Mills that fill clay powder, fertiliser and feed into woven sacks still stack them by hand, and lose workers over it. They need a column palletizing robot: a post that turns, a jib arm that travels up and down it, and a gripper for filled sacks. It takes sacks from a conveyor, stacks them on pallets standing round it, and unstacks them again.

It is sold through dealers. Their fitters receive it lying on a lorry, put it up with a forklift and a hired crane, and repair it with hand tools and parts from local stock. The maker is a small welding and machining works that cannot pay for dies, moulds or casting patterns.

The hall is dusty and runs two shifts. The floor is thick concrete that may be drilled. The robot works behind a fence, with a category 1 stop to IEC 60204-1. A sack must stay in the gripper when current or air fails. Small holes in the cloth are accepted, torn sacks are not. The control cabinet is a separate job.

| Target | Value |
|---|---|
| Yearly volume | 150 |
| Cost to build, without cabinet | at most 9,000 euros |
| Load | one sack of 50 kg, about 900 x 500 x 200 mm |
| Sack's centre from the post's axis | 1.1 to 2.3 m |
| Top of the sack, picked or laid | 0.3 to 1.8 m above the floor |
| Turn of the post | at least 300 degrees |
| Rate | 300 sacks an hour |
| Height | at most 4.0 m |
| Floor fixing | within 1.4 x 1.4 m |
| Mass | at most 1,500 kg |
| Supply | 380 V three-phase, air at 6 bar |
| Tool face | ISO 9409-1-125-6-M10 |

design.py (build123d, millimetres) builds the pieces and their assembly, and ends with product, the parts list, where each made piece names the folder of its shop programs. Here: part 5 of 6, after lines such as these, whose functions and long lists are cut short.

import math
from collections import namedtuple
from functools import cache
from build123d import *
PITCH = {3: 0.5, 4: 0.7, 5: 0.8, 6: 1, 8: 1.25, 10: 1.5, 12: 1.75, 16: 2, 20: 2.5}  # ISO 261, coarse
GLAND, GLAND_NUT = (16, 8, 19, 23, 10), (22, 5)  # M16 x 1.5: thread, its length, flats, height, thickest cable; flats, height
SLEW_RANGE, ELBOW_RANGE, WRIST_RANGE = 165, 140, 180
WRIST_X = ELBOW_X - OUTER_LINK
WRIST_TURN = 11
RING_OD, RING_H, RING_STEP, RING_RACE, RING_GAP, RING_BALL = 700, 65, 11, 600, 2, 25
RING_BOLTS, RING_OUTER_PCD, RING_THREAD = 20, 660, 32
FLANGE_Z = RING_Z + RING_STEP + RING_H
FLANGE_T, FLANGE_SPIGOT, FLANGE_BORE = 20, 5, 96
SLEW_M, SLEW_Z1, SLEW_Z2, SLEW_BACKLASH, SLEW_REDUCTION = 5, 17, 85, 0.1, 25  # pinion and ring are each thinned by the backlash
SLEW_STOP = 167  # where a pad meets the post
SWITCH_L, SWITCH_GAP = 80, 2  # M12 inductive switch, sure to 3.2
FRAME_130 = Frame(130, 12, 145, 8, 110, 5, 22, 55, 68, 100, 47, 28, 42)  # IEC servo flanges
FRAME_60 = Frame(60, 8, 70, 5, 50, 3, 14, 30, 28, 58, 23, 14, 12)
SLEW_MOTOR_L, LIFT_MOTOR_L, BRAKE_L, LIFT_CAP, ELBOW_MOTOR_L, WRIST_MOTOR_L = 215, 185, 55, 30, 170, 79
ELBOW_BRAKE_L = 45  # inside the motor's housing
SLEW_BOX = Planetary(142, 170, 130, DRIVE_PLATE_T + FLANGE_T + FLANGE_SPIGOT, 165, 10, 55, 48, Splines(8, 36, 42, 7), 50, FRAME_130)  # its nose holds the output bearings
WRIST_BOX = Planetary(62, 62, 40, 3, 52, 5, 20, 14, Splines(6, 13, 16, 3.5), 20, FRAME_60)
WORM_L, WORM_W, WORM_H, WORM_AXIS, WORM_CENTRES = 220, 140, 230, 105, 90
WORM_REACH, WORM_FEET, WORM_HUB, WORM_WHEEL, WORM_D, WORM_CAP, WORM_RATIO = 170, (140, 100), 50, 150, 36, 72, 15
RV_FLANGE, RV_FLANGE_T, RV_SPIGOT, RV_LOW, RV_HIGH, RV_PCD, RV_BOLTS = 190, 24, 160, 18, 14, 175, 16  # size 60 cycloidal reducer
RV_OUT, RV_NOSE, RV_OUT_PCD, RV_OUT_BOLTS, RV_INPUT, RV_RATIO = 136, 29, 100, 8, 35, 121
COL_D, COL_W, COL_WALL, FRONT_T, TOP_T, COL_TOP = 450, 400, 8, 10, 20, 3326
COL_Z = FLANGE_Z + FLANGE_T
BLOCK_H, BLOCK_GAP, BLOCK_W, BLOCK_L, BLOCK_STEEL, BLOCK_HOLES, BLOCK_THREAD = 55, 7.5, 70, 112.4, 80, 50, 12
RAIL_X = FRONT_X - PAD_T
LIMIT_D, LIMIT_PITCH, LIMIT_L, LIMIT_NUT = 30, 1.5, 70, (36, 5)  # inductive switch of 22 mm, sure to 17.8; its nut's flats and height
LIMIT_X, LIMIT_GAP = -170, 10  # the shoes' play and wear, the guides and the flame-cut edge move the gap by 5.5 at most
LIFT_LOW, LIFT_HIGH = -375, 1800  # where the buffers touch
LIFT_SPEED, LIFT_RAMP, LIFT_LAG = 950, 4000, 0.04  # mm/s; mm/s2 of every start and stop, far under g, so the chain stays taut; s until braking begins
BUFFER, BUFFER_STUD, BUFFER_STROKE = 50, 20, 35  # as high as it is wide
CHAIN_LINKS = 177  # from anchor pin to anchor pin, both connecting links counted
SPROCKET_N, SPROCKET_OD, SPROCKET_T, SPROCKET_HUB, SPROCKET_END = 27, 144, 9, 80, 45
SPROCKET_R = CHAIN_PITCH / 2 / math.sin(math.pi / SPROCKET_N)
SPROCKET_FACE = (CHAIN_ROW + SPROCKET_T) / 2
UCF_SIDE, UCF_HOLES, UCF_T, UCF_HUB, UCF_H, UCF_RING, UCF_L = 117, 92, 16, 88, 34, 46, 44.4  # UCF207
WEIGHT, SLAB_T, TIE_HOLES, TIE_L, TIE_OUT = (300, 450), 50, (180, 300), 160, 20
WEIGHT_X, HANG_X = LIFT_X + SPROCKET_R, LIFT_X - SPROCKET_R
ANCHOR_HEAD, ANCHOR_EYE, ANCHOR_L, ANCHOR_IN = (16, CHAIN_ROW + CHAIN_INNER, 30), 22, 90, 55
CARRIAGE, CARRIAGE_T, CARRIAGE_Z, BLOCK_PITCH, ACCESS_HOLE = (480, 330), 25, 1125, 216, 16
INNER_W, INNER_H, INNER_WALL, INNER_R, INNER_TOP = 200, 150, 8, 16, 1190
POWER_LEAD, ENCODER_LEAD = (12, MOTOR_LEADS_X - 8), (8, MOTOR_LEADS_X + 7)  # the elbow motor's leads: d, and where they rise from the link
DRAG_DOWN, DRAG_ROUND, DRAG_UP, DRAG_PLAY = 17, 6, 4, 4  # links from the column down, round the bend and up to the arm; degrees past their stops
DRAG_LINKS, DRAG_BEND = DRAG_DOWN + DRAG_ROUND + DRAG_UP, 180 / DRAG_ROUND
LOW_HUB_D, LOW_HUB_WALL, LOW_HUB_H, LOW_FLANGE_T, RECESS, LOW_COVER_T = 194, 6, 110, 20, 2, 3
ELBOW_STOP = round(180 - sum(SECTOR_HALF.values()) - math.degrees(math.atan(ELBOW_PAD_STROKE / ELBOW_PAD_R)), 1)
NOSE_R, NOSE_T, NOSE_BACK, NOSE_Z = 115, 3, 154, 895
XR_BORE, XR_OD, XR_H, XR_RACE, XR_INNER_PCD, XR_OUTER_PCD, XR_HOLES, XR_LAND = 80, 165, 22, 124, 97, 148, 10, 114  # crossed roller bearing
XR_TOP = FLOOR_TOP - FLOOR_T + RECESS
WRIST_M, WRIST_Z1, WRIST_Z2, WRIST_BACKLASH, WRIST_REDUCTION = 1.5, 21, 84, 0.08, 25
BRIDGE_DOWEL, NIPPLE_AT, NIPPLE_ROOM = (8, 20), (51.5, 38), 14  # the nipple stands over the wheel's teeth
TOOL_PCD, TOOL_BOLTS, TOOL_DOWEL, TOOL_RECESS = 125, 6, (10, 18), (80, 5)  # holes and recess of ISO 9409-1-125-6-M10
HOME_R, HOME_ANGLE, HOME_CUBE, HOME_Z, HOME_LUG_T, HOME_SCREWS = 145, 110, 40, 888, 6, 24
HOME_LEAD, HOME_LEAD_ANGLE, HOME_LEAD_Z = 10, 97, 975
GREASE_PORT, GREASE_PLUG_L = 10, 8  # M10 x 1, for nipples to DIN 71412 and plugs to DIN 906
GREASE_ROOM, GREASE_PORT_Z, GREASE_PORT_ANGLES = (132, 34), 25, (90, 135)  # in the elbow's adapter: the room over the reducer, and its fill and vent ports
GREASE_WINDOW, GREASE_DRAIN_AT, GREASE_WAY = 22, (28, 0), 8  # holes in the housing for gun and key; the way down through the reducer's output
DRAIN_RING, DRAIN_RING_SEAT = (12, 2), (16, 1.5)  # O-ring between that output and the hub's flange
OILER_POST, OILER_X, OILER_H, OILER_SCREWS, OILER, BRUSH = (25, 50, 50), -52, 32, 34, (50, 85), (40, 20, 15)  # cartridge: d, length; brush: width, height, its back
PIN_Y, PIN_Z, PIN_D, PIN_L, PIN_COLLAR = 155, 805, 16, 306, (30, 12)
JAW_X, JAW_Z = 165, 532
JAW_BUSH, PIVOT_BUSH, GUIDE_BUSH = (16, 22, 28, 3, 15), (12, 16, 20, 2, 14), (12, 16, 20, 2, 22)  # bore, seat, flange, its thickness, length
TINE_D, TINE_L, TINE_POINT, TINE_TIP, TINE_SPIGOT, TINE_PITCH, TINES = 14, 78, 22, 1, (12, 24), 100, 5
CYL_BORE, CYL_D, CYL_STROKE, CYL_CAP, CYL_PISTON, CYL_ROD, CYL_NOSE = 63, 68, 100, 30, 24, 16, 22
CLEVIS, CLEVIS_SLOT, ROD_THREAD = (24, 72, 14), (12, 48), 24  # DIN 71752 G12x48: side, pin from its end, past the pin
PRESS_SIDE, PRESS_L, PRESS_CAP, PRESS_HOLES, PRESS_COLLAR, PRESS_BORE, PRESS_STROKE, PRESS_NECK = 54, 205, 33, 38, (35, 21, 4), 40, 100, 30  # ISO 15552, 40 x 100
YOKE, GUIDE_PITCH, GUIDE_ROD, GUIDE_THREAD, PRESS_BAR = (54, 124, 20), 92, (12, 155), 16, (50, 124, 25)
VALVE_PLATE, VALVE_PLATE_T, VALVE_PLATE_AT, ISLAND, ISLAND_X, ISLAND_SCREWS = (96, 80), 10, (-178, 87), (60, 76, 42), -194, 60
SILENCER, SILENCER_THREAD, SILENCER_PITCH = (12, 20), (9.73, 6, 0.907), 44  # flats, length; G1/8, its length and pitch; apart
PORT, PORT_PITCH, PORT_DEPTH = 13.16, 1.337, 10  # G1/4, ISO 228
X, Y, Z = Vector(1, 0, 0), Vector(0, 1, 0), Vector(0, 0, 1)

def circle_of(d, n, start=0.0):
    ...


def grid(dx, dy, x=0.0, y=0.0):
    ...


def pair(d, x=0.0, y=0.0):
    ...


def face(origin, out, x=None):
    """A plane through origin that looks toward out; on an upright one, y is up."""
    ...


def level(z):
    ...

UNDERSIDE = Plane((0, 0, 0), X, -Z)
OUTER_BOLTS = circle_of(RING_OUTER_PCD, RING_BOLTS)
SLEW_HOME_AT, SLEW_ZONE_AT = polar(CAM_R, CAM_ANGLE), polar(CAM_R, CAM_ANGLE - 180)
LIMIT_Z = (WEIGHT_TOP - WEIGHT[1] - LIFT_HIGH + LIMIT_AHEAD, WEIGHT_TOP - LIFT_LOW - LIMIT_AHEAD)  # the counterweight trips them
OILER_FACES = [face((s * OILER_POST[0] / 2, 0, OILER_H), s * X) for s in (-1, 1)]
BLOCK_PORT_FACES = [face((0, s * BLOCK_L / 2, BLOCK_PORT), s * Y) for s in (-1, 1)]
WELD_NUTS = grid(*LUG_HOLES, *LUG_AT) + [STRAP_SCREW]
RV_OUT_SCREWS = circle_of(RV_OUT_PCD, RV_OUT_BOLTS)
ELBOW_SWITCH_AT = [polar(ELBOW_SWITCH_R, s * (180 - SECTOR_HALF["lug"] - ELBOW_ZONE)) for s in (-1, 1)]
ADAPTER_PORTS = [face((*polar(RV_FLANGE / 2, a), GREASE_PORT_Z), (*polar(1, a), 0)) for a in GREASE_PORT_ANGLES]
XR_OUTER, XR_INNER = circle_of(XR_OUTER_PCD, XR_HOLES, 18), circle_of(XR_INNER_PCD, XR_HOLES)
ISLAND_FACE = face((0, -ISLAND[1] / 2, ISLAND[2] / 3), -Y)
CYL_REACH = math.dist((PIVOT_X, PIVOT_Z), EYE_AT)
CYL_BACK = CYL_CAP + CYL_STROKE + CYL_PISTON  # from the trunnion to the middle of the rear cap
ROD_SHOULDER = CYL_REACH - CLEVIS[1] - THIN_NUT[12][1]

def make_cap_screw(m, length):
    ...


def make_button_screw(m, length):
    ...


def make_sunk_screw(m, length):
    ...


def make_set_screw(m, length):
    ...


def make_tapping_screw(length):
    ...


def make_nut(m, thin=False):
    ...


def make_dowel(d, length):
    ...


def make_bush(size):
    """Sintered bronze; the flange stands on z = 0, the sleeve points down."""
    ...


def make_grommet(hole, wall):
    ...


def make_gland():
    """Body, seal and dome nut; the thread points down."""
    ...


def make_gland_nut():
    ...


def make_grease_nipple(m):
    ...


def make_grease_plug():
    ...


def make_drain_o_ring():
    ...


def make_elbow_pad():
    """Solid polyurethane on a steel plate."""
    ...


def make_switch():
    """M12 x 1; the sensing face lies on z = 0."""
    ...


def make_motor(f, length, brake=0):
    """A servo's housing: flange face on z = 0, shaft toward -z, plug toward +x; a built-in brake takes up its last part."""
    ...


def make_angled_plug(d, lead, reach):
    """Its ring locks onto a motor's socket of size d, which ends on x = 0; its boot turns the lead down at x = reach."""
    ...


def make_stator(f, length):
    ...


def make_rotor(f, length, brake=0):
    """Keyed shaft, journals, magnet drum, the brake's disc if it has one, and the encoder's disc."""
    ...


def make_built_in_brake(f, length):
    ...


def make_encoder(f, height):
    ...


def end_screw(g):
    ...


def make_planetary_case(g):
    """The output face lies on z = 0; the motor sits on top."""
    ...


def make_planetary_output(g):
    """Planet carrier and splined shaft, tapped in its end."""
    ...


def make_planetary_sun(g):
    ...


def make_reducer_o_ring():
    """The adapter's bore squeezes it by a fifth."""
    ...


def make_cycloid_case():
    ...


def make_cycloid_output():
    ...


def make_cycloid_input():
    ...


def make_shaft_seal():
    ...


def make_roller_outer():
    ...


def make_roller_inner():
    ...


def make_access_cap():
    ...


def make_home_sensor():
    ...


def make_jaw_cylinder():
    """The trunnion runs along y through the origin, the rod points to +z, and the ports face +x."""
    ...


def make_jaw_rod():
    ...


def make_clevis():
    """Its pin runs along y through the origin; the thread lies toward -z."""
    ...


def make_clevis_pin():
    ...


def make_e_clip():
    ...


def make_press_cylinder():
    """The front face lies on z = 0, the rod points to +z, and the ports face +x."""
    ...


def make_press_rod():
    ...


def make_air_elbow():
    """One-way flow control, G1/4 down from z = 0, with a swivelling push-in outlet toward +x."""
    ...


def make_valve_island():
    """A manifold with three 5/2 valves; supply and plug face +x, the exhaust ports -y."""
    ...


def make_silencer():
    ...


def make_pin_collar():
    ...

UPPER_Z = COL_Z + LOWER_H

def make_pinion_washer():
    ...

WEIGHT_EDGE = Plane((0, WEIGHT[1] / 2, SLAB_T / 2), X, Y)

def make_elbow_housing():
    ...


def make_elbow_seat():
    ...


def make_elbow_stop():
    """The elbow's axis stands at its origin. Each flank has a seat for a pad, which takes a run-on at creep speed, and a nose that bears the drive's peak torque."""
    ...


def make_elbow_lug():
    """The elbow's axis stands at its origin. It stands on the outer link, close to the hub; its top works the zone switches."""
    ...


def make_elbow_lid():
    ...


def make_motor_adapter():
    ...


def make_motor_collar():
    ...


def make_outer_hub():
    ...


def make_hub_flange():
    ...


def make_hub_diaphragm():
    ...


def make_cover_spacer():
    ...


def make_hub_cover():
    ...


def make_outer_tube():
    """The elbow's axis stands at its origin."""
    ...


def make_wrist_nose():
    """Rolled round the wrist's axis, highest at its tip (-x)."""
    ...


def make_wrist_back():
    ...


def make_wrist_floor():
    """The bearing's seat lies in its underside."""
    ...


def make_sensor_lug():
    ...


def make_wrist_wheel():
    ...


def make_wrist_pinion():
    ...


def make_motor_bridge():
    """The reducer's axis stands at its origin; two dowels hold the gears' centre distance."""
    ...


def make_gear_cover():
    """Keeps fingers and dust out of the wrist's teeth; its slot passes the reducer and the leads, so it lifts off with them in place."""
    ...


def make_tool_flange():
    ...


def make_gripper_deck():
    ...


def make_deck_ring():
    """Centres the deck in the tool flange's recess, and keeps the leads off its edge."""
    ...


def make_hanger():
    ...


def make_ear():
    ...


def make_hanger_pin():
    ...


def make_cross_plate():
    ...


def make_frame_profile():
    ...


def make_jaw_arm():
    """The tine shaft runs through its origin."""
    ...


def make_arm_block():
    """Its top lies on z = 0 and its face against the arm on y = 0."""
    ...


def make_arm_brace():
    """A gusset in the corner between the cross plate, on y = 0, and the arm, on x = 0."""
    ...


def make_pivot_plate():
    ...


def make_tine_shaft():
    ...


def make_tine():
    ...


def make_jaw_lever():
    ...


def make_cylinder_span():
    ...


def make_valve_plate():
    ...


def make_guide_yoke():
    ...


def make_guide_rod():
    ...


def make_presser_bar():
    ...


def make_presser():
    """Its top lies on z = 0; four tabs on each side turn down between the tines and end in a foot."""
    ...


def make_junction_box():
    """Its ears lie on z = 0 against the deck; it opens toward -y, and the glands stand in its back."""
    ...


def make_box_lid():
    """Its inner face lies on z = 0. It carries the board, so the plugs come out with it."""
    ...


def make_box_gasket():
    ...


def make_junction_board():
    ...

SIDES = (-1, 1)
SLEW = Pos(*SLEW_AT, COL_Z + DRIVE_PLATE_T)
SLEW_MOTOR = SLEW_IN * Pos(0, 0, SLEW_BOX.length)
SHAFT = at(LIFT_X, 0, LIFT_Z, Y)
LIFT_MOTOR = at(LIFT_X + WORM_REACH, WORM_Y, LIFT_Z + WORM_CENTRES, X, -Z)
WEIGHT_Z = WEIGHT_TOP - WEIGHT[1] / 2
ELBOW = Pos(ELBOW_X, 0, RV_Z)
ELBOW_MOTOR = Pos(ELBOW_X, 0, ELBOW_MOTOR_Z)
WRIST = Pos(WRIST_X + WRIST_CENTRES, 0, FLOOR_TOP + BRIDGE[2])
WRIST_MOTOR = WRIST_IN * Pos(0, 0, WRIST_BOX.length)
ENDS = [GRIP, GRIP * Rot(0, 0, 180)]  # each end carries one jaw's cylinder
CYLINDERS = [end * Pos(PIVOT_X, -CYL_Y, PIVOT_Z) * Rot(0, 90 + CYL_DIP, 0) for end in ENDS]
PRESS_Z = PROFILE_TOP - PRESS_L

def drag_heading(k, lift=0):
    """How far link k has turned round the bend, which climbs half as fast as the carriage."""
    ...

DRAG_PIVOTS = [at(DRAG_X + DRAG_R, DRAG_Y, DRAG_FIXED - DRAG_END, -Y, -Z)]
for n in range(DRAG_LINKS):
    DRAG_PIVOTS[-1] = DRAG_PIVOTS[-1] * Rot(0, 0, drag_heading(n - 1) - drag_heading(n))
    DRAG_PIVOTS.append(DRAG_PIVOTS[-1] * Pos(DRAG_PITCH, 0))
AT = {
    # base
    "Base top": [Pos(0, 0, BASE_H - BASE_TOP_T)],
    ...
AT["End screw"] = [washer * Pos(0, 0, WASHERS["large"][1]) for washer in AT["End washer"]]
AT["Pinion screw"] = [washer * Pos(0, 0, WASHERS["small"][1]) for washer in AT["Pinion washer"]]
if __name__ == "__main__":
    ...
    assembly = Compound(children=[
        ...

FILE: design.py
        *[place * make_cap_screw(4, 8) for place in AT["Fitting screw"]],  # Fitting screw
        *[place * make_elbow_housing() for place in AT["Elbow housing"]],  # Elbow housing
        *[place * make_elbow_seat() for place in AT["Elbow seat"]],  # Elbow seat
        *[place * make_elbow_stop() for place in AT["Elbow stop"]],  # Elbow stop
        *[place * make_elbow_pad() for place in AT["Elbow pad"]],  # Elbow pad
        *[place * make_cap_screw(5, 16) for place in AT["Elbow pad screw"]],  # Elbow pad screw
        *[place * make_switch() for place in AT["Elbow zone switch"]],  # Elbow zone switch
        *[place * make_nut(12, thin=True) for place in AT["Elbow switch nut"]],  # Elbow switch nut
        *[place * make_elbow_lid() for place in AT["Elbow lid"]],  # Elbow lid
        *[place * make_cycloid_case() for place in AT["Elbow reducer"]],  # Elbow reducer
        *[place * make_reducer_o_ring() for place in AT["Reducer O-ring"]],  # Reducer O-ring
        *[place * make_cycloid_output() for place in AT["Elbow reducer output"]],  # Elbow reducer output
        *[place * make_cycloid_input() for place in AT["Elbow reducer input"]],  # Elbow reducer input
        *[place * make_motor_adapter() for place in AT["Motor adapter"]],  # Motor adapter
        *[place * make_grease_nipple(GREASE_PORT) for place in AT["Reducer nipple"]],  # Reducer nipple
        *[place * make_grease_plug() for place in AT["Vent plug"]],  # Vent plug
        *[place * make_shaft_seal() for place in AT["Shaft seal"]],  # Shaft seal
        *[place * make_cap_screw(8, 100) for place in AT["Adapter screw"]],  # Adapter screw
        *[place * make_motor_collar() for place in AT["Motor collar"]],  # Motor collar
        *[place * make_button_screw(5, 12) for place in AT["Collar screw"]],  # Collar screw
        *[place * make_motor(FRAME_130, ELBOW_MOTOR_L, ELBOW_BRAKE_L) for place in AT["Elbow motor"]],  # Elbow motor
        *[place * make_stator(FRAME_130, ELBOW_MOTOR_L - ELBOW_BRAKE_L) for place in AT["Elbow stator"]],  # Elbow stator
        *[place * make_rotor(FRAME_130, ELBOW_MOTOR_L - ELBOW_BRAKE_L, ELBOW_BRAKE_L) for place in AT["Elbow rotor"]],  # Elbow rotor
        *[place * make_built_in_brake(FRAME_130, ELBOW_BRAKE_L) for place in AT["Elbow brake"]],  # Elbow brake
        *[place * make_encoder(FRAME_130, FRAME_130.cap_h) for place in AT["Elbow encoder"]],  # Elbow encoder
        *[place * make_angled_plug(FRAME_130.plug, POWER_LEAD[0], POWER_LEAD[1] - place.position.X) for place in AT["Elbow power plug"]],  # Elbow power plug
        *[place * make_angled_plug(0.75 * FRAME_130.plug, ENCODER_LEAD[0], ENCODER_LEAD[1] - place.position.X) for place in AT["Elbow signal plug"]],  # Elbow signal plug
        *[place * make_cap_screw(8, 30) for place in AT["Elbow motor screw"]],  # Elbow motor screw
        *[place * make_outer_hub() for place in AT["Outer hub"]],  # Outer hub
        *[place * make_hub_flange() for place in AT["Hub flange"]],  # Hub flange
        *[place * make_hub_diaphragm() for place in AT["Hub diaphragm"]],  # Hub diaphragm
        *[place * make_drain_o_ring() for place in AT["Drain O-ring"]],  # Drain O-ring
        *[place * make_grease_plug() for place in AT["Drain plug"]],  # Drain plug
        *[place * make_cap_screw(12, 40) for place in AT["Hub screw"]],  # Hub screw
        *[place * make_cover_spacer() for place in AT["Cover spacer"]],  # Cover spacer
        *[place * make_hub_cover() for place in AT["Hub cover"]],  # Hub cover
        *[place * make_cap_screw(8, 110) for place in AT["Cover screw"]],  # Cover screw
        *[place * make_outer_tube() for place in AT["Outer tube"]],  # Outer tube
        *[place * make_elbow_lug() for place in AT["Elbow lug"]],  # Elbow lug
        *[place * make_access_cap() for place in AT["Access cap"]],  # Access cap
        *[place * make_wrist_nose() for place in AT["Wrist nose"]],  # Wrist nose
        *[place * make_grommet(HOME_LEAD, NOSE_T) for place in AT["Nose grommet"]],  # Nose grommet
        *[place * make_wrist_back() for place in AT["Wrist back"]],  # Wrist back
        *[place * make_wrist_floor() for place in AT["Wrist floor"]],  # Wrist floor
        *[place * make_sensor_lug() for place in AT["Sensor lug"]],  # Sensor lug
        *[place * make_home_sensor() for place in AT["Wrist home sensor"]],  # Wrist home sensor
        *[place * make_cap_screw(5, 16) for place in AT["Sensor screw"]],  # Sensor screw
        *[place * make_roller_outer() for place in AT["Wrist bearing outer"]],  # Wrist bearing outer
        *[place * make_cap_screw(5, 25) for place in AT["Wrist bearing screw"]],  # Wrist bearing screw
        *[place * make_roller_inner() for place in AT["Wrist bearing inner"]],  # Wrist bearing inner
        *[place * make_wrist_wheel() for place in AT["Wrist wheel"]],  # Wrist wheel
        *[place * make_cap_screw(5, 30) for place in AT["Wheel screw"]],  # Wheel screw
        *[place * make_motor_bridge() for place in AT["Motor bridge"]],  # Motor bridge
        *[place * make_dowel(*BRIDGE_DOWEL) for place in AT["Bridge dowel"]],  # Bridge dowel
        *[place * make_grease_nipple(6) for place in AT["Grease nipple"]],  # Grease nipple
        *[place * make_cap_screw(6, 50) for place in AT["Bridge screw"]],  # Bridge screw
        *[place * make_gear_cover() for place in AT["Gear cover"]],  # Gear cover
        *[place * make_button_screw(5, 10) for place in AT["Gear cover screw"]],  # Gear cover screw
        *[place * make_planetary_case(WRIST_BOX) for place in AT["Wrist reducer"]],  # Wrist reducer
        *[place * make_cap_screw(5, 16) for place in AT["Wrist reducer screw"]],  # Wrist reducer screw
        *[place * make_planetary_output(WRIST_BOX) for place in AT["Wrist reducer output"]],  # Wrist reducer output
        *[place * make_planetary_sun(WRIST_BOX) for place in AT["Wrist reducer sun"]],  # Wrist reducer sun
        *[place * make_wrist_pinion() for place in AT["Wrist pinion"]],  # Wrist pinion
        *[place * make_pinion_washer() for place in AT["Pinion washer"]],  # Pinion washer
        *[place * make_motor(FRAME_60, WRIST_MOTOR_L) for place in AT["Wrist motor"]],  # Wrist motor
        *[place * make_stator(FRAME_60, WRIST_MOTOR_L) for place in AT["Wrist stator"]],  # Wrist stator
        *[place * make_rotor(FRAME_60, WRIST_MOTOR_L) for place in AT["Wrist rotor"]],  # Wrist rotor
        *[place * make_encoder(FRAME_60, FRAME_60.cap_h) for place in AT["Wrist encoder"]],  # Wrist encoder
        *[place * make_cap_screw(5, 20) for place in AT["Wrist motor screw"]],  # Wrist motor screw
        *[place * make_tool_flange() for place in AT["Tool flange"]],  # Tool flange
        *[place * make_cap_screw(5, 16) for place in AT["Tool flange screw"]],  # Tool flange screw
        *[place * make_dowel(*TOOL_DOWEL) for place in AT["Tool dowel"]],  # Tool dowel
        *[place * make_gripper_deck() for place in AT["Gripper deck"]],  # Gripper deck
        *[place * make_deck_ring() for place in AT["Deck ring"]],  # Deck ring
        *[place * make_cap_screw(10, 20) for place in AT["Deck bolt"]],  # Deck bolt
        *[place * make_cap_screw(8, 10) for place in AT["Home target"]],  # Home target
        *[place * make_hanger() for place in AT["Hanger"]],  # Hanger
        *[place * make_cap_screw(8, 25) for place in AT["Hanger screw"]],  # Hanger screw
        *[place * make_junction_box() for place in AT["Junction box"]],  # Junction box
        *[place * make_gland() for place in AT["Box gland"]],  # Box gland
        *[place * make_gland_nut() for place in AT["Gland nut"]],  # Gland nut
        *[place * make_box_lid() for place in AT["Box lid"]],  # Box lid
        *[place * make_box_gasket() for place in AT["Box gasket"]],  # Box gasket
        *[place * make_tapping_screw(13) for place in AT["Lid screw"]],  # Lid screw
        *[place * make_cap_screw(5, 16) for place in AT["Box screw"]],  # Box screw
        *[place * make_junction_board() for place in AT["Junction board"]],  # Junction board
        *[place * make_tapping_screw(9.5) for place in AT["Board screw"]],  # Board screw
        *[place * make_hanger_pin() for place in AT["Hanger pin"]],  # Hanger pin
        *[place * make_pin_collar() for place in AT["Pin collar"]],  # Pin collar
        *[place * make_set_screw(6, 8) for place in AT["Collar set screw"]],  # Collar set screw
        *[place * make_ear() for place in AT["Ear"]],  # Ear
        *[place * make_cap_screw(8, 30) for place in AT["Ear screw"]],  # Ear screw
        *[place * make_set_screw(6, 16) for place in AT["Ear set screw"]],  # Ear set screw
        *[place * make_cross_plate() for place in AT["Cross plate"]],  # Cross plate
        *[place * make_frame_profile() for place in AT["Frame profile"]],  # Frame profile
        *[place * make_cap_screw(8, 70) for place in AT["Profile bolt"]],  # Profile bolt
        *[place * make_cylinder_span() for place in AT["Cylinder span"]],  # Cylinder span
        *[place * make_cap_screw(8, 80) for place in AT["Span bolt"]],  # Span bolt
        *[place * make_nut(8) for place in AT["Span nut"]],  # Span nut
        *[place * make_valve_plate() for place in AT["Valve plate"]],  # Valve plate
        *[place * make_cap_screw(8, 80) for place in AT["Valve plate bolt"]],  # Valve plate bolt
        *[place * make_valve_island() for place in AT["Valve island"]],  # Valve island
        *[place * make_silencer() for place in AT["Silencer"]],  # Silencer
        *[place * make_cap_screw(5, 20) for place in AT["Island screw"]],  # Island screw
        *[place * make_arm_block() for place in AT["Arm block"]],  # Arm block
        *[place * make_cap_screw(8, 30) for place in AT["Arm block screw"]],  # Arm block screw
        *[place * make_arm_brace() for place in AT["Arm brace"]],  # Arm brace
        *[place * make_button_screw(6, 16) for place in AT["Brace screw"]],  # Brace screw
        *[place * make_jaw_arm() for place in AT["Jaw arm"]],  # Jaw arm
        *[place * make_button_screw(6, 25) for place in AT["Arm screw"]],  # Arm screw
        *[place * make_bush(JAW_BUSH) for place in AT["Jaw bush"]],  # Jaw bush
        *[place * make_tine_shaft() for place in AT["Tine shaft"]],  # Tine shaft
        *[place * make_tine() for place in AT["Tine"]],  # Tine
        *[place * make_jaw_lever() for place in AT["Jaw lever"]],  # Jaw lever
        *[place * make_pivot_plate() for place in AT["Pivot plate"]],  # Pivot plate
        *[place * make_cap_screw(6, 30) for place in AT["Pivot screw"]],  # Pivot screw
        *[place * make_bush(PIVOT_BUSH) for place in AT["Pivot bush"]],  # Pivot bush
        *[place * make_jaw_cylinder() for place in AT["Jaw cylinder"]],  # Jaw cylinder
        *[place * make_jaw_rod() for place in AT["Jaw rod"]],  # Jaw rod
        *[place * make_nut(12, thin=True) for place in AT["Rod nut"]],  # Rod nut
        *[place * make_clevis() for place in AT["Clevis"]],  # Clevis
        *[place * make_clevis_pin() for place in AT["Clevis pin"]],  # Clevis pin
        *[place * make_e_clip() for place in AT["Pin clip"]],  # Pin clip
        *[place * make_air_elbow() for place in AT["Air elbow"]],  # Air elbow
        *[place * make_press_cylinder() for place in AT["Presser cylinder"]],  # Presser cylinder
        *[place * make_press_rod() for place in AT["Presser rod"]],  # Presser rod
        *[place * make_cap_screw(6, 25) for place in AT["Cylinder screw"]],  # Cylinder screw
        *[place * make_guide_yoke() for place in AT["Guide yoke"]],  # Guide yoke
        *[place * make_cap_screw(6, 35) for place in AT["Yoke screw"]],  # Yoke screw
        *[place * make_bush(GUIDE_BUSH) for place in AT["Guide bush"]],  # Guide bush
        *[place * make_guide_rod() for place in AT["Guide rod"]],  # Guide rod
        *[place * make_presser_bar() for place in AT["Presser bar"]],  # Presser bar
        *[place * make_presser() for place in AT["Presser"]],  # Presser
        *[place * make_button_screw(6, 40) for place in AT["Presser screw"]],  # Presser screw
        *[place * make_sunk_screw(12, 30) for place in AT["End screw"]],  # End screw
        *[place * make_sunk_screw(5, 12) for place in AT["Pinion screw"]],  # Pinion screw
    ])

    def every(*names):
        """A piece's name stands for all its copies, a copy's name for itself."""
        return [copy for n in names for copy in ([f"{n}-{k + 1}" for k in range(len(AT[n]))] if n in AT else [n])]

    def some(name, *numbers):
        return [f"{name}-{k}" for k in numbers]

    def spot(frame, *point):
        return [round(v, 3) for v in (frame * Pos(*point)).position]

    def toward(frame, direction):
        return [round(v, 6) + 0 for v in (frame * Pos(*direction)).position - frame.position]

    # ---------------------------------------------------------------- pieces
    STEEL, ALU, STAINLESS = "mild steel S235", "aluminium 6061-T6", "stainless steel 304"
    WHITE, YELLOW, BLACK = "#e6e5dc paint", "#f5bc00 paint", "#1d1f22 paint"

    def made(material, finish, *names):
        return {n: {"folder": n.lower().replace(" ", "_"), "material": material, "finish": finish} for n in names}

    def standard(what, *names):
        return {n: {"bought": what} for n in names}

    def bought(what, material, finish, grams, threads=(), **more):
        return {"bought": what, "material": material, "finish": finish, "grams": grams, **({"threads": list(threads)} if threads else {}), **more}

    def threads(plane, points, m, depth, pitch=None, male=False):
        return [{"male": male, "d": m, "pitch": pitch or PITCH[m], "from": spot(plane.location, x, y, 0), "to": spot(plane.location, x, y, -depth)} for x, y in points]

    def servo(joint, what, finish, housing, stator, rotor, encoder):
        return {f"{joint} motor": bought(what, "aluminium", finish, housing), f"{joint} stator": bought(what, "electrical steel and copper", "copper", stator),
                f"{joint} rotor": bought(what, "steel and magnets", "bright steel", rotor), f"{joint} encoder": bought(what, "aluminium", BLACK, encoder)}

    def planetary(joint, what, g, case, output, sun):
        f, tip, m = g.frame, 1 - g.shoulder - g.seat, end_screw(g)
        feet = threads(UNDERSIDE, circle_of(g.circle, 4, 45), g.screw, 2 * g.screw)
        return {f"{joint} reducer": bought(what, "steel and aluminium", "aluminium", case,
                                           threads(level(g.length), circle_of(f.circle, 4, 45), f.screw, 2.5 * f.screw) + feet),
                f"{joint} reducer output": bought(what, "hardened steel", "bright steel", output, threads(face((0, 0, tip), -Z), [(0, 0)], m, 2.2 * m)),
                f"{joint} reducer sun": bought(what, "hardened steel", "bright steel", sun)}

    ONE = [(0, 0)]
    RING = "four-point ball slewing ring 700 x 417 x 76, inner teeth module 5 x 85, sealed, 60 kN m"
    RAIL = "profile rail and carriage 35, standard, 2680 long, 49.5 kN"
    SLEW_SERVO = "AC servo motor 130 frame, 2.3 kW, 15 N m, 1500 rpm, 380 V 6 A, absolute encoder, thermal protector, 24 V spring brake 20 N m"
    ELBOW_SERVO = "AC servo motor 130 frame, 1.5 kW, 6 N m, 2500 rpm, 380 V 4 A, absolute encoder, thermal protector, 24 V spring brake 12 N m"
    LIFT_SERVO = "AC servo motor 130 frame, 3.1 kW, 15 N m, 2000 rpm, 380 V 8 A, absolute encoder, thermal protector, 24 V spring brake 12 N m"
    WORM = "worm gearbox 90, ratio 15, hollow shaft 35, 400 N m, servo flange 130"
    UNIT = "square flange ball bearing, bore 35, cast housing 117, 25.7 kN"
    DRAG = "drag chain 43 x 84, pitch 65, radius 125, with end brackets"
    CYCLOID = "cycloidal reducer size 60, ratio 121, 600 N m, 1500 N m in starts and stops, main bearings 2000 N m"
    ROLLERS = "bolted crossed roller bearing 80 x 165 x 22, static 50.9 kN"
    JAW_AIR = "round air cylinder 63 x 100, front trunnion, magnetic piston with two reed switches, 1870 N at 6 bar"
    PRESS_AIR = "ISO air cylinder 40 x 100, magnetic piston with two reed switches, 754 N at 6 bar"
    SWITCH = bought("inductive proximity switch M12 x 1, 24 V, 4 mm", "brass", "nickel", 45, threads(level(SWITCH_L), ONE, 12, SWITCH_L - 2, 1, True))
    NIPPLE = bought("straight cone-head lubricating nipple, M6 thread", "zinc steel", "zinc steel", 3, threads(level(0), ONE, 6, 5.5, male=True))
    GREASE_THREAD = threads(level(0), ONE, GREASE_PORT, GREASE_PLUG_L, 1, True)
    GREASE_PLUG = bought("taper screw plug DIN 906 M10 x 1", "steel", "zinc steel", 4, GREASE_THREAD)
    CELL_BUFFER = bought(f"cellular polyurethane buffer 50 x 50, stud M10 x 20, 350 J in {BUFFER_STROKE} mm", "polyurethane foam", "#c9b27a plastic", 110,
                         threads(level(0), ONE, 10, BUFFER_STUD, male=True))

    pieces = {
        **made(STEEL, WHITE, "Base top", "Base side", "Base front", "Base back", "Base rib", "Foot", "Fork pocket", "Base hatch", "Column flange", "Column front",
               "Column back", "Near side", "Far side", "Near upper side",
               "Far upper side", "Column gusset", "Rail pad", "Weight guide", "Corner block", "Column bracket", "Column door", "Lug plate", "Lug eye", "Rest plate",
               "Rest leg", "Rest strap", "Top plate", "Stand foot",
               "Stand upright", "Stand gusset", "Slew stop", "Cable bar", "Zone cam", "Stop tube", "Stop arm", "Partition", "Buffer block", "Rest foot", "Drive plate",
               "Chain keeper", "Harness post", "Lug rib"),
        **made(STEEL, YELLOW, "Carriage plate", "Inner tube", "Inner rib", "Link bracket", "Elbow housing", "Elbow seat", "Elbow lid", "Outer hub", "Hub flange",
               "Hub cover", "Outer tube", "Wrist nose", "Wrist back",
               "Wrist floor", "Sensor lug", "Gear cover", "Elbow stop", "Elbow lug", "Hub diaphragm"),
        **made(STEEL, "#8a7a68 paint", "Floor clamp"),
        **made(STEEL, "blackened steel", "Rail stop", "Cover spacer", "Shoe shim", "Oiler post"),
        **made(STEEL, "dark grey paint", "Weight core", "Weight slab", "Weight back"),
        **made("steel C45", "blackened steel", "Lift shaft", "End washer", "Pinion washer", "Chain block", "Tool flange", "Wrist wheel"),
        **made("alloy steel 42CrMo4", "blackened steel", "Slew pinion", "Wrist pinion"),
        **made("acetal (POM)", "black plastic", "Weight shoe", "Motor collar", "Deck ring"),
        **made(ALU, "anodised aluminium", "Motor adapter", "Motor bridge", "Gripper deck", "Hanger", "Ear", "Cross plate", "Arm block", "Jaw arm", "Pivot plate",
               "Cylinder span", "Valve plate", "Guide yoke", "Presser bar", "Arm brace"),
        **made("aluminium 6063-T6", "anodised aluminium", "Frame profile"),
        **made(STAINLESS, "stainless steel", "Hanger pin", "Tine shaft", "Jaw lever", "Guide rod", "Presser"),
        **made("stainless steel 420", "stainless steel", "Tine"),
        **made("PA12", "dark grey plastic", "Junction box", "Box lid"),
        **made("FR4", "green", "Junction board"),
        **standard("DIN6799 9", "Pin clip"),
        **standard("ISO2338 8x20", "Bridge dowel"),
        **standard("ISO2338 10x18", "Tool dowel"),
        **standard("ISO4017 M16x45", "Flange hex bolt"),
        **standard("ISO4026 M6x6", "Block port screw"),
        **standard("ISO4026 M6x8", "Collar set screw"),
        **standard("ISO4026 M6x16", "Ear set screw"),
        **standard("ISO4026 M8x6", "Insert set screw"),
        **standard("ISO4026 M10x20", "Sprocket set screw"),
        **standard("ISO4032 M8", "Span nut"),
        **standard("ISO4032 M12", "Weld nut"),
        **standard("ISO4032 M16", "Tie nut", "Anchor nut"),
        **standard("ISO4032 M20", "Clamp nut"),
        **standard("ISO4035 M12x1", "Switch nut", "Elbow switch nut"),
        **standard("ISO4035 M12x1.25", "Rod nut"),
        **standard("ISO4035 M20", "Heel nut"),
        **standard("ISO4762 M4x8", "Fitting screw"),
        **standard("ISO4762 M5x16", "Sensor screw", "Wrist reducer screw", "Tool flange screw", "Box screw", "Elbow pad screw"),
        **standard("ISO4762 M5x20", "Wrist motor screw", "Island screw"),
        **standard("ISO4762 M5x25", "Wrist bearing screw", "Distributor screw"),
        **standard("ISO4762 M5x30", "Wheel screw"),
        **standard("ISO4762 M6x8", "Earth screw"),
        **standard("ISO4762 M6x12", "Hatch screw", "Connector screw"),
        **standard("ISO4762 M6x25", "Cylinder screw"),
        **standard("ISO4762 M6x30", "Pivot screw"),
        **standard("ISO4762 M6x35", "Yoke screw"),
        **standard("ISO4762 M6x40", "Shoe screw"),
        **standard("ISO4762 M6x50", "Bridge screw"),
        **standard("ISO4762 M6x60", "Oiler screw"),
        **standard("ISO4762 M6x80", "Harness screw"),
        **standard("ISO4762 M8x10", "Home target"),
        **standard("ISO4762 M8x25", "Hanger screw", "Stop pad screw"),
        **standard("ISO4762 M8x30", "Rail screw", "Slew motor screw", "Lift motor screw", "Elbow motor screw", "Block screw", "Ear screw", "Arm block screw"),
        **standard("ISO4762 M8x35", "Chain block screw"),
        **standard("ISO4762 M8x55", "Stop screw"),
        **standard("ISO4762 M8x70", "Profile bolt"),
        **standard("ISO4762 M8x80", "Span bolt", "Valve plate bolt"),
        **standard("ISO4762 M8x100", "Adapter screw"),
        **standard("ISO4762 M8x110", "Cover screw"),
        **standard("ISO4762 M10x20", "Deck bolt"),
        **standard("ISO4762 M10x25", "Slew reducer screw"),
        **standard("ISO4762 M10x35", "Stop arm screw"),
        **standard("ISO4762 M12x20", "Gearbox screw"),
        **standard("ISO4762 M12x25", "Top screw"),
        **standard("ISO4762 M12x30", "Strap screw", "Stand screw", "Bearing screw"),
        **standard("ISO4762 M12x35", "Lug screw"),
        **standard("ISO4762 M12x40", "Hub screw", "Drive plate screw"),
        **standard("ISO4762 M16x45", "Flange bolt"),
        **standard("ISO4762 M16x65", "Inner ring bolt"),
        **standard("ISO7089 M6", "Shoe washer"),
        **standard("ISO7380 M5x10", "Bellows top screw", "Bellows foot screw", "Gear cover screw"),
        **standard("ISO7380 M5x12", "Collar screw"),
        **standard("ISO7380 M6x10", "Door screw"),
        **standard("ISO7380 M6x12", "Drag chain fixed screw", "Drag chain moving screw"),
        **standard("ISO7380 M6x16", "Brace screw"),
        **standard("ISO7380 M6x25", "Arm screw"),
        **standard("ISO7380 M6x40", "Presser screw"),
        **standard("ISO10642 M5x12", "Pinion screw"),
        **standard("ISO10642 M12x30", "End screw"),
        **standard("ORING 12x2", "Drain O-ring"),
        **standard("ROD M16x160", "Tie rod"),
        **standard("ROD M20x135", "Floor stud"),
        **standard("TAPPING 2.9x9.5", "Board screw"),
        **standard("TAPPING 2.9x13", "Lid screw"),
        **servo("Slew", SLEW_SERVO, BLACK, 3300, 6200, 4300, 400),
        **servo("Lift", LIFT_SERVO, "#3a4046 paint", 2900, 5900, 4200, 350),
        **servo("Elbow", ELBOW_SERVO, BLACK, 2000, 2900, 2100, 400),
        **servo("Wrist", "AC servo motor 60 frame, 400 W, 1.27 N m, 3000 rpm, 220 V 2.8 A, absolute encoder, thermal protector", "aluminium", 330, 480, 340, 80),
        "Lift brake": bought(LIFT_SERVO, "steel", "#3a4046 paint", 2400),
        "Slew brake": bought(SLEW_SERVO, "steel", BLACK, 2400),
        "Elbow brake": bought(ELBOW_SERVO, "steel", "blackened steel", 1400),
        "Elbow power plug": bought(ELBOW_SERVO, "aluminium and rubber", BLACK, 70),
        "Elbow signal plug": bought(ELBOW_SERVO, "aluminium and rubber", BLACK, 45),
        **planetary("Slew", "planetary slewing reducer 142, ratio 25, 1000 N m, radial load 25 kN, splines 8 x 36 x 42", SLEW_BOX, 12500, 6000, 500),
        **planetary("Wrist", "planetary reducer 60, ratio 25, 42 N m, taper roller bearings, radial load 3 kN, splines 6 x 13 x 16", WRIST_BOX, 760, 300, 70),

        "Worm gearbox": bought(WORM, "aluminium", "aluminium", 7500,
                               threads(face((WORM_REACH, 0, WORM_CENTRES), X), circle_of(FRAME_130.circle, 4, 45), 8,
                                       20) + threads(face((0, 0, -WORM_AXIS), -Z), grid(*WORM_FEET), 12, 16)),
        "Worm cap": bought(WORM, "rubber NBR", "black rubber", 40),
        "Worm": bought(WORM, "hardened steel", "bright steel", 1900),
        "Worm wheel": bought(WORM, "bronze on cast iron", "bronze", 4300),
        "Elbow reducer": bought(CYCLOID, "hardened steel", "bright steel", 3600),
        "Reducer O-ring": bought(CYCLOID, "rubber NBR", "black rubber", 4),
        "Elbow reducer output": bought(CYCLOID, "hardened steel", "bright steel", 5700, threads(face((0, 0, -RV_NOSE), -Z), RV_OUT_SCREWS, 12, 25)),
        "Elbow reducer input": bought(CYCLOID, "hardened steel", "bright steel", 380),
        "Shaft seal": bought("radial shaft seal 35 x 50 x 7", "rubber NBR", "black rubber", 12),
        "Slewing ring inner": bought(RING, "hardened alloy steel", "bright steel", 61000),
        "Slewing ring outer": bought(RING, "hardened alloy steel", "bright steel", 46000, threads(level(RING_H), OUTER_BOLTS, 16, RING_THREAD)),
        "Wrist bearing outer": bought(ROLLERS, "bearing steel", "ground steel", 1479),
        "Wrist bearing inner": bought(ROLLERS, "bearing steel", "ground steel", 1121, threads(level(XR_H), XR_INNER, 5, XR_H)),
        "Rail": bought(RAIL, "bearing steel", "ground steel", 16900),
        "Ball block": bought(RAIL, "bearing steel", "blackened steel", 1370, threads(level(BLOCK_H), grid(BLOCK_HOLES, BLOCK_HOLES), 8, BLOCK_THREAD)),
        "Ball return": bought(RAIL, "acetal (POM)", "#1f9a66 plastic", 80, [t for port in BLOCK_PORT_FACES for t in threads(port, ONE, 6, 8)]),
        "Rail cap": bought("rail hole cap C8", "acetal (POM)", "#1f9a66 plastic", 0.6),
        "Sprocket": bought("sprocket 10B-2, 27 teeth, bore 35, keyway 10", "steel C45, teeth hardened", "blackened steel", 3100,
                           threads(face((-SPROCKET_HUB / 2, 0, (SPROCKET_END + SPROCKET_FACE) / 2), -X), ONE, 10, 22)),
        "Shaft key": bought("parallel key DIN 6885 A 10 x 8 x 50", "steel C45", "bright steel", 30),
        "Bearing housing": bought(UNIT, "cast iron", "dark grey paint", 1284),
        "Bearing insert": bought(UNIT, "bearing steel 100Cr6", "bright steel", 216, threads(face((-UCF_RING / 2, 0, UCF_L - 5.5), -X), ONE, 8, 5.5)),
        "Chain anchor": bought("chain anchor bolt M16 x 90 for 10B-2", "alloy steel", "blackened steel", 270, threads(level(0), ONE, 16, ANCHOR_L, male=True)),
        "Chain end": bought(f"roller chain 10B-2, 44.5 kN, {CHAIN_LINKS} links in all: its end, with a connecting link", "hardened steel", "blackened steel", 60),
        "Weight buffer": CELL_BUFFER,
        "Carriage buffer": CELL_BUFFER,
        "Stop pad": bought("polyurethane stop pad 80 x 40 x 28 on a steel plate, 90 Shore A", "polyurethane rubber", "#c9b27a plastic", 190),
        "Elbow pad": bought("polyurethane stop pad 28 x 15 x 20 on a steel plate, 95 Shore A, 12 J in 6 mm", "polyurethane rubber", "black rubber", 17),
        "Bolt plug": bought("snap-in plug for a hole of 30, wall 25", "LDPE", "#e6e5dc plastic", 5),
        "Grease nipple": NIPPLE,
        "Carriage nipple": NIPPLE,
        "Reducer nipple": bought("straight cone-head lubricating nipple, M10 x 1 thread", "zinc steel", "zinc steel", 7, threads(level(0), ONE, GREASE_PORT, 5.5, 1, True)),
        "Vent plug": GREASE_PLUG,
        "Drain plug": GREASE_PLUG,
        "Grease elbow": bought("swivel elbow for a grease line, M6, push-in 4", "brass", "brass", 9, threads(level(0), ONE, 6, 5, male=True)),
        "Grease distributor": bought("progressive grease distributor, four outlets of 0.2 ml, push-in 4", "aluminium", "aluminium", 125),
        "Oil cartridge": bought("gas-driven lubricator, 60 ml of chain oil in six months, M10 x 1", "PA6", "grey plastic", 140, GREASE_THREAD),
        "Oil brush": bought("chain oiling brush 40 x 20, M10 x 1", "PA6", "black plastic", 22, GREASE_THREAD),
        "Grease cup": bought("spring grease cup 60 ml, M12", "brass", "brass", 420, threads(level(0), ONE, 12, 15, male=True)),
        "Earth lug": bought("angled ring terminal M6, 6 mm2", "tinned copper", "tin", 6),
        "Slew home switch": SWITCH,
        "Slew zone switch": SWITCH,
        "Elbow zone switch": SWITCH,
        "Limit switch": bought("inductive proximity switch M30 x 1.5, 24 V, 22 mm, normally closed", "brass", "nickel", 170,
                               threads(level(LIMIT_L), ONE, LIMIT_D, LIMIT_L - 2, LIMIT_PITCH, True)),
        "Limit nut": bought("locknut M30 x 1.5, 36 across, 5 high", "brass", "nickel", 17, threads(level(LIMIT_NUT[1]), ONE, LIMIT_D, LIMIT_NUT[1], LIMIT_PITCH)),
        "Wrist home sensor": bought("inductive cube sensor 40, 24 V, 15 mm", "PBT", "black plastic", 130,
                                    threads(level(HOME_CUBE), [(0, s * HOME_SCREWS / 2) for s in SIDES], 5, 12)),
        "Connector": bought("heavy multipole connector with hood: power 380 V 40 A, signal 24 V and air modules", "aluminium", "grey paint", 1300),
        "Harness clamp": bought("half of a ribbed block clamp DIN 3015-1, group 6, bore 48", "PP", "black plastic", 40),
        "Harness cover": bought("cover plate DIN 3015-1, group 6", "steel", "zinc steel", 58),
        "Edge guard": bought("edge grommet strip for a wall of 8, 420 long", "rubber EPDM", "black rubber", 45),
        "Rating plate": bought("self-adhesive rating plate 110 x 45", "aluminium", BLACK, 13),
        "Bellows": bought("pleated way cover 472 x 108, 58 pleats, 2450 open, 190 shut, with end frames", "fabric", "#23272c fabric", 3200),
        "Drag link": bought(DRAG, "PA6", "black plastic", 75),
        "Drag chain fixed end": bought(DRAG, "PA6", "black plastic", 55),
        "Drag chain moving end": bought(DRAG, "PA6", "black plastic", 50),
        "Flange grommet": bought("rubber grommet for a hole of 96, wall 25", "rubber EPDM", "black rubber", 31),
        "Box gland": bought("cable gland M16 x 1.5, IP68, with a seal for up to three leads", "PA6", "black plastic", 7, threads(level(0), ONE, *GLAND[:2], 1.5, True)),
        "Gland nut": bought("gland locknut M16 x 1.5", "PA6", "black plastic", 2, threads(level(GLAND_NUT[1]), ONE, GLAND[0], GLAND_NUT[1], 1.5)),
        "Box gasket": bought("self-adhesive foam strip 3 x 3", "EPDM foam", "black rubber", 1),
        "Column grommet": bought("rubber grommet for a hole of 80, wall 8", "rubber EPDM", "black rubber", 14),
        "Top grommet": bought("rubber grommet for a hole of 60, wall 20", "rubber EPDM", "black rubber", 16),
        "Link grommet": bought("rubber grommet for a hole of 80, wall 8", "rubber EPDM", "black rubber", 14),
        "Lead grommet": bought("rubber grommet for a hole of 40, wall 8", "rubber EPDM", "black rubber", 7),
        "Nose grommet": bought("rubber grommet for a hole of 10, wall 3", "rubber EPDM", "black rubber", 1),
        "Conduit fitting": bought("flanged conduit fitting 56", "PA6", "black plastic", 60),
        "Access cap": bought("snap-in cap for a hole of 50", "rubber EPDM", "black rubber", 40),
        "Pin collar": bought("shaft collar 16 x 30 x 12, M6", "steel", "blackened steel", 46, threads(face((PIN_COLLAR[0] / 2, 0, PIN_COLLAR[1] / 2), X), ONE, 6, 7)),
        "Jaw bush": bought("flanged sintered bush 16 x 22 x 15", "sintered bronze", "bronze", 23),
        "Pivot bush": bought("flanged sintered bush 12 x 16 x 14", "sintered bronze", "bronze", 10),
        "Guide bush": bought("flanged sintered bush 12 x 16 x 22", "sintered bronze", "bronze", 15),
        "Jaw cylinder": bought(JAW_AIR, "aluminium", "aluminium", 980,
                               [t for z in (0, -CYL_BACK) for t in threads(face((CYL_D / 2, 0, z), X), ONE, PORT, PORT_DEPTH, PORT_PITCH)]),
        "Jaw rod": bought(JAW_AIR, "chromed steel C45", "chrome", 400, threads(level(ROD_SHOULDER + ROD_THREAD), ONE, 12, ROD_THREAD, 1.25, True)),
        "Clevis": bought("clevis DIN 71752 G12 x 48, M12 x 1.25", "steel", "zinc steel", 170, threads(level(-CLEVIS_SLOT[1]), ONE, 12, CLEVIS[1] - CLEVIS_SLOT[1], 1.25)),
        "Clevis pin": bought("clevis pin 12 x 28 with groove", "steel", "zinc steel", 30),
        "Presser cylinder": bought(PRESS_AIR, "aluminium", "anodised aluminium", 755,
                                   [t for plane in (level(0), face((0, 0, -PRESS_L), -Z)) for t in threads(plane, grid(PRESS_HOLES, PRESS_HOLES), 6, 16)]
                                   + [t for z in (-PRESS_CAP / 2,
                                                  PRESS_CAP / 2 - PRESS_L) for t in threads(face((PRESS_SIDE / 2, 0, z), X), ONE, PORT, PORT_DEPTH, PORT_PITCH)]),
        "Presser rod": bought(PRESS_AIR, "chromed steel C45", "chrome", 365, threads(level(PRESS_NECK + PRESS_STROKE + ROD_THREAD), ONE, 12, ROD_THREAD, 1.25, True)),
        "Air elbow": bought("one-way flow control elbow G1/4, push-in 8", "PBT and brass", "#1c2a55 plastic", 30, threads(level(0), ONE, PORT, 8, PORT_PITCH, True)),
        "Valve island": bought("valve island, three bistable 5/2 valves with two coils each, 24 V 1 W, push-in 8, with pilot check valves", "aluminium and PBT", "black plastic", 520,
                               threads(UNDERSIDE, [(0, s * ISLAND_SCREWS / 2) for s in SIDES], 5, 12)
                               + threads(ISLAND_FACE, pair(SILENCER_PITCH), SILENCER_THREAD[0], PORT_DEPTH, SILENCER_THREAD[2])),
        "Silencer": bought("sintered exhaust silencer G1/8", "brass", "brass", 9, threads(level(0), ONE, *SILENCER_THREAD, True)),
    }

    for name in ("Flange bolt", "Block screw", "Lug screw", "Strap screw", "Hanger screw", "Arm screw", "Arm block screw", "Brace screw", "Pivot screw"):
        pieces[name]["finish"] = "zinc steel"
    pieces["Weight core"]["threads"] = threads(WEIGHT_EDGE, ONE, 16, ANCHOR_IN + 4)
    pieces["Weight back"]["threads"] = threads(level(SLAB_T), grid(*TIE_HOLES), 16, SLAB_T)
    pieces["Column flange"]["threads"] = threads(level(FLANGE_T), [SLEW_HOME_AT, SLEW_ZONE_AT], 12, FLANGE_T + FLANGE_SPIGOT, 1)
    for name, z in (("Far side", LIMIT_Z[0] - COL_Z), ("Far upper side", LIMIT_Z[1] - UPPER_Z)):
        pieces[name]["threads"] = threads(level(COL_WALL), [(LIMIT_X, z)], LIMIT_D, COL_WALL, LIMIT_PITCH)
    pieces["Inner tube"]["threads"] = threads(level(INNER_WALL - INNER_H / 2), ELBOW_SWITCH_AT, 12, INNER_WALL, 1)
    pieces["Motor adapter"]["threads"] = [t for port in ADAPTER_PORTS for t in threads(port, ONE, GREASE_PORT, (RV_FLANGE - GREASE_ROOM[0]) / 2, 1)]
    pieces["Hub flange"]["threads"] = threads(UNDERSIDE, [GREASE_DRAIN_AT], GREASE_PORT, LOW_FLANGE_T - RECESS - DRAIN_RING_SEAT[1], 1)
    pieces["Oiler post"]["threads"] = threads(OILER_FACES[1], ONE, GREASE_PORT, OILER_POST[0], 1)
    pieces["Presser bar"]["threads"] = threads(level(PRESS_BAR[2]), ONE, 12, PRESS_BAR[2], 1.25)

    # ---------------------------------------------------------------- bodies
    def between(first, last):
        names = list(AT)
        return names[names.index(first):names.index(last) + 1]

    bodies = {
        "slew pinion": every("Slew reducer output", "Slew pinion", "End washer-1", "End screw-1"),
        "slew rotor": every("Slew rotor", "Slew reducer sun"),
        "lift shaft": every("Worm wheel", "Lift shaft", "Shaft key", "Sprocket", "Sprocket set screw", "Bearing insert", "Insert set screw", "End washer-2",
                            "End screw-2"),
        "lift rotor": every("Lift rotor", "Worm"),
        "counterweight": every(*between("Weight core", "Shoe screw"), "Chain anchor-1", "Chain end-1", "Anchor nut-1"),
        "elbow rotor": every("Elbow rotor", "Elbow reducer input"),
        "wrist pinion": every("Wrist reducer output", "Wrist pinion", "Pinion washer", "Pinion screw"),
        "wrist rotor": every("Wrist rotor", "Wrist reducer sun"),
        "presser": every("Presser rod", "Rod nut-3", *between("Guide rod", "Presser screw")),
    }
    for k, side in enumerate("AB"):
        bodies[f"jaw {side}"] = every(f"Tine shaft-{k + 1}", f"Jaw lever-{k + 1}") + some("Tine", *range(k * TINES + 1, (k + 1) * TINES + 1))
        bodies[f"cylinder {side}"] = [f"Jaw cylinder-{k + 1}"] + some("Air elbow", 2 * k + 1, 2 * k + 2)
        bodies[f"rod {side}"] = [f"{n}-{k + 1}" for n in ("Jaw rod", "Rod nut", "Clevis", "Clevis pin", "Pin clip")]
    LINKS = [f"drag link {k + 1}" for k in range(DRAG_LINKS)]
    bodies.update({body: [copy] for body, copy in zip(LINKS, every("Drag link"))})
    for body, copies in (
        ("gripper", every("Wrist bearing inner", "Wrist wheel", "Wheel screw", *between("Tool flange", "Guide bush"))),
        ("outer link", every("Elbow reducer output", "Earth lug-4", "Earth screw-4", "Conduit fitting-2", "Fitting screw-3", "Fitting screw-4",
                             *between("Outer hub", "Wrist motor screw"))),
        ("carriage", every("Chain anchor", "Chain end", "Anchor nut", "Earth lug-3", "Earth screw-3", *between("Ball block", "Elbow motor screw"))),
        ("column", every("Earth lug-2", "Earth screw-2", *between("Slewing ring outer", "Insert set screw"))),
        ("base", every(*between("Base top", "Inner ring bolt"))),
    ):
        taken = {c for listed in bodies.values() for c in listed}
        bodies = {body: [c for c in copies if c not in taken], **bodies}

    # ---------------------------------------------------------------- joins: MAG fillet welds in steel, TIG in stainless
    def joined(how, name, *others):
        """Each copy of name to each of others."""
        return [[copy, other, how] for copy in every(*name if isinstance(name, list) else [name]) for other in every(*others)]

    def paired(how, name, other):
        """The copies of name, shared out evenly among the copies of other."""
        return [[copy, f"{other}-{k * len(AT[other]) // len(AT[name]) + 1}", how] for k, copy in enumerate(every(name))]

    joins = [
        *joined("weld", "Base top", "Base side", "Base front", "Base back", "Base rib"), *joined("weld", "Base side", "Base front", "Base back"),
        *joined("weld", "Base rib", "Base front", "Base back"),
        *joined("weld", "Base side-1", "Foot-1", "Foot-3", "Fork pocket-1"), *joined("weld", "Base side-2", "Foot-2", "Foot-4", "Fork pocket-2"),
        *joined("glue", "Rating plate", "Base top"),
        *joined("weld", "Column flange", "Column front", "Column back", "Near side", "Far side", "Column gusset"),
        *joined("weld", ["Column front", "Column back"], "Near side", "Far side", "Near upper side", "Far upper side"),
        *joined("weld", "Near side", "Near upper side", "Weight guide-1", *some("Column gusset", 1, 2, 3)),
        *joined("weld", "Far side", "Far upper side", "Weight guide-2", "Column bracket", *some("Column gusset", 4, 5, 6)),
        *joined("weld", "Column back", *some("Column gusset", 7, 8, 9)),
        *joined("weld", "Column front", "Rail pad", "Buffer block"), *joined("weld", "Near upper side", *some("Corner block", 1, 3)),
        *joined("weld", "Far upper side", *some("Corner block", 2, 4)),
        *paired("weld", "Lug eye", "Lug plate"), *paired("weld", "Lug rib", "Lug plate"), *paired("weld", "Lug rib", "Lug eye"),
        *joined("weld", "Rest plate", "Rest leg", "Rest strap"), *joined("weld", "Stand foot", "Stand upright", "Stand gusset"),
        *joined("weld", "Stand upright", "Stand gusset", "Chain keeper"), *paired("weld", "Rest foot", "Rest leg"), *paired("linked", "Chain end", "Chain anchor"),
        *joined("weld", "Slew stop", "Base front", "Base rib"), *joined("weld", "Zone cam", "Base top"), *joined("weld", "Stop tube", "Column flange"),
        *joined("weld", "Harness post", "Base rib"), *joined("glue", "Edge guard", "Stop tube"),
        *joined("weld", "Cable bar", "Column back"), *joined("weld", "Partition", "Near side", "Far side"), *joined("snap", "Bolt plug", "Column flange"),
        *[[nut, "Near side-1" if k < len(WELD_NUTS) else "Far side-1", "weld"] for k, nut in enumerate(every("Weld nut"))], *paired("press", "Rail cap", "Rail"),
        *joined("weld", "Inner tube", "Carriage plate", "Inner rib", "Link bracket", "Elbow housing"), *joined("weld", "Carriage plate", "Inner rib"),
        *joined("weld", "Elbow housing", "Elbow seat", "Elbow lid"), *joined("weld", "Elbow stop", "Elbow housing", "Elbow seat"), *joined("weld", "Elbow lug", "Outer tube"),
        *joined("press", "Shaft seal", "Motor adapter"),
        *joined("weld", "Outer hub", "Hub flange", "Hub diaphragm", "Outer tube"), *joined("weld", "Wrist back", "Outer tube", "Wrist nose", "Wrist floor"),
        *joined("weld", "Wrist nose", "Wrist floor", "Sensor lug"),
        *joined("snap", "Access cap", "Outer tube"), *joined("press", "Tool dowel", "Tool flange"), *joined("press", "Bridge dowel", "Wrist floor"),
        *paired("press", "Tine", "Tine shaft"), *paired("weld", "Jaw lever", "Tine shaft"), *joined("glue", "Box gasket", "Box lid"),
        *paired("press", "Jaw bush", "Jaw arm"), *paired("press", "Pivot bush", "Pivot plate"), *paired("press", "Guide bush", "Guide yoke"),
        *paired("snap", "Pin clip", "Clevis pin"),
    ]

    # ---------------------------------------------------------------- joints
    def joint(name, kind, parent, child, frame, span=None, axis=Z):
        return {"name": name, "type": kind, "on": parent, "moves": child, "at": spot(frame, 0, 0, 0), "axis": toward(frame, axis), **({"range": span} if span else {})}

    joints = [
        joint("slew", "hinge", "base", "column", Pos(0, 0, FLANGE_Z - RING_H / 2), [-SLEW_RANGE, SLEW_RANGE]),
        joint("slew pinion", "hinge", "column", "slew pinion", SLEW),
        joint("slew rotor", "hinge", "column", "slew rotor", SLEW_MOTOR),
        joint("lift", "slide", "column", "carriage", Pos(RAIL_X, 0, CARRIAGE_Z), [LIFT_LOW, LIFT_HIGH]),  # buffer to buffer; beyond each limit switch the carriage only creeps
        joint("lift shaft", "hinge", "column", "lift shaft", SHAFT),
        joint("lift rotor", "hinge", "column", "lift rotor", LIFT_MOTOR),
        joint("counterweight", "slide", "column", "counterweight", Pos(WEIGHT_X, 0, WEIGHT_Z), [-LIFT_HIGH, -LIFT_LOW]),
        joint("elbow", "hinge", "carriage", "outer link", ELBOW, [-ELBOW_RANGE, ELBOW_RANGE]),
        joint("elbow rotor", "hinge", "carriage", "elbow rotor", ELBOW_MOTOR),
        joint("wrist", "hinge", "outer link", "gripper", Pos(WRIST_X, 0, XR_TOP - XR_H / 2), [-WRIST_RANGE - WRIST_TURN, WRIST_RANGE - WRIST_TURN]),
        joint("wrist pinion", "hinge", "outer link", "wrist pinion", WRIST),
        joint("wrist rotor", "hinge", "outer link", "wrist rotor", WRIST_MOTOR),
        joint("presser", "slide", "gripper", "presser", Pos(WRIST_X, 0, PRESS_Z), [0, PRESS_STROKE]),
    ]
    loops = []
    for side, end, cylinder in zip("AB", ENDS, CYLINDERS):
        joints += [joint(f"cylinder {side}", "hinge", "gripper", f"cylinder {side}", cylinder, axis=Y),
                   {**joint(f"rod {side}", "slide", f"cylinder {side}", f"rod {side}", cylinder, [0, CYL_STROKE]), "after": {"presser": PRESS_STROKE}},  # the controller waits for the presser's reed switch
                   joint(f"jaw {side}", "hinge", "gripper", f"jaw {side}", end * Pos(JAW_X, 0, JAW_Z), axis=Y)]
        loops.append({"between": [f"rod {side}", f"jaw {side}"], "at": spot(cylinder, 0, 0, CYL_REACH), "axis": toward(cylinder, Y)})
    for k, link in enumerate(LINKS):
        bent = drag_heading(k) - drag_heading(k - 1)
        joints.append({**joint(link, "hinge", LINKS[k - 1] if k else "column", link, DRAG_PIVOTS[k], [-bent - DRAG_PLAY, DRAG_BEND - bent + DRAG_PLAY], -Z),
                       "limp": True})
    loops.append({"between": [LINKS[-1], "carriage"], "at": spot(DRAG_PIVOTS[-1], 0, 0, 0), "axis": [0, 1, 0]})

    stops = [{"joint": "lift", "at": LIFT_LOW, "between": ["Weight buffer-1", "Top plate-1"]},
             {"joint": "lift", "at": LIFT_HIGH, "between": ["Carriage buffer-1", "Buffer block-1"]},
             *[{"joint": "slew", "at": s * SLEW_STOP, "between": [pad, "Slew stop-1"]} for s, pad in zip(SIDES, every("Stop pad"))],
             *[{"joint": "elbow", "at": -s * ELBOW_STOP, "between": ["Elbow lug-1", pad]} for s, pad in zip(SIDES, every("Elbow pad"))],
             *[{"joint": "presser", "at": at_, "between": ["Presser rod-1", "Presser cylinder-1"]} for at_ in (0, PRESS_STROKE)],
             *[{"joint": f"rod {side}", "at": at_, "between": [f"Jaw rod-{k + 1}", f"Jaw cylinder-{k + 1}"]} for k, side in enumerate("AB") for at_ in (0, CYL_STROKE)]]

    CHAIN_PER_DEGREE = math.radians(SPROCKET_R)
    couples = [
        {"follows": "slew pinion", "drive": "slew", "ratio": -SLEW_Z2 / SLEW_Z1, "between": ["Slew pinion-1", "Slewing ring inner-1"]},
        {"follows": "slew rotor", "drive": "slew pinion", "ratio": SLEW_REDUCTION, "between": ["Slew reducer sun-1", "Slew reducer output-1"], "unit": True},
        {"follows": "lift shaft", "drive": "lift", "ratio": 1 / CHAIN_PER_DEGREE, "cable": True},  # an open roller chain in the sprocket's teeth, which drives the lift
        {"follows": "counterweight", "drive": "lift", "ratio": -1, "cable": True},  # the same chain
        {"follows": "lift rotor", "drive": "lift shaft", "ratio": WORM_RATIO, "between": ["Worm-1", "Worm wheel-1"], "unit": True},
        {"follows": "elbow rotor", "drive": "elbow", "ratio": RV_RATIO, "between": ["Elbow reducer input-1", "Elbow reducer output-1"], "unit": True},
        {"follows": "wrist pinion", "drive": "wrist", "ratio": -WRIST_Z2 / WRIST_Z1, "between": ["Wrist pinion-1", "Wrist wheel-1"]},
        {"follows": "wrist rotor", "drive": "wrist pinion", "ratio": WRIST_REDUCTION, "between": ["Wrist reducer sun-1", "Wrist reducer output-1"], "unit": True},
    ]

    drives = [
        {"joint": "slew", "by": ["Slew stator-1", "Slew rotor-1"], "rated": 1650, "peak": 4000, "speed": 72, "brake": True},  # 15 N m x 125 x 0.88
        {"joint": "lift", "by": ["Lift stator-1", "Lift rotor-1"], "rated": 2700, "peak": 5800, "speed": LIFT_SPEED, "brake": True},  # 15 N m x 15 x 0.83 on a radius of 68.4; the peak is what the gearbox bears: its ramp asks 3.3 kN, and it brakes with no more
        {"joint": "elbow", "by": ["Elbow stator-1", "Elbow rotor-1"], "rated": 580, "peak": 1500, "speed": 120, "brake": True},  # 6 N m x 121 x 0.8; the slew's peak asks 1,310 of it
        {"joint": "wrist", "by": ["Wrist stator-1", "Wrist rotor-1"], "rated": 90, "peak": 130, "speed": 180},
        *[{"joint": f"rod {side}", "by": [f"Jaw cylinder-{k + 1}", f"Jaw rod-{k + 1}"], "rated": 1300, "peak": 1870, "speed": 150} for k, side in enumerate("AB")],
        {"joint": "presser", "by": ["Presser cylinder-1", "Presser rod-1"], "rated": 440, "peak": 630, "speed": 300},
    ]
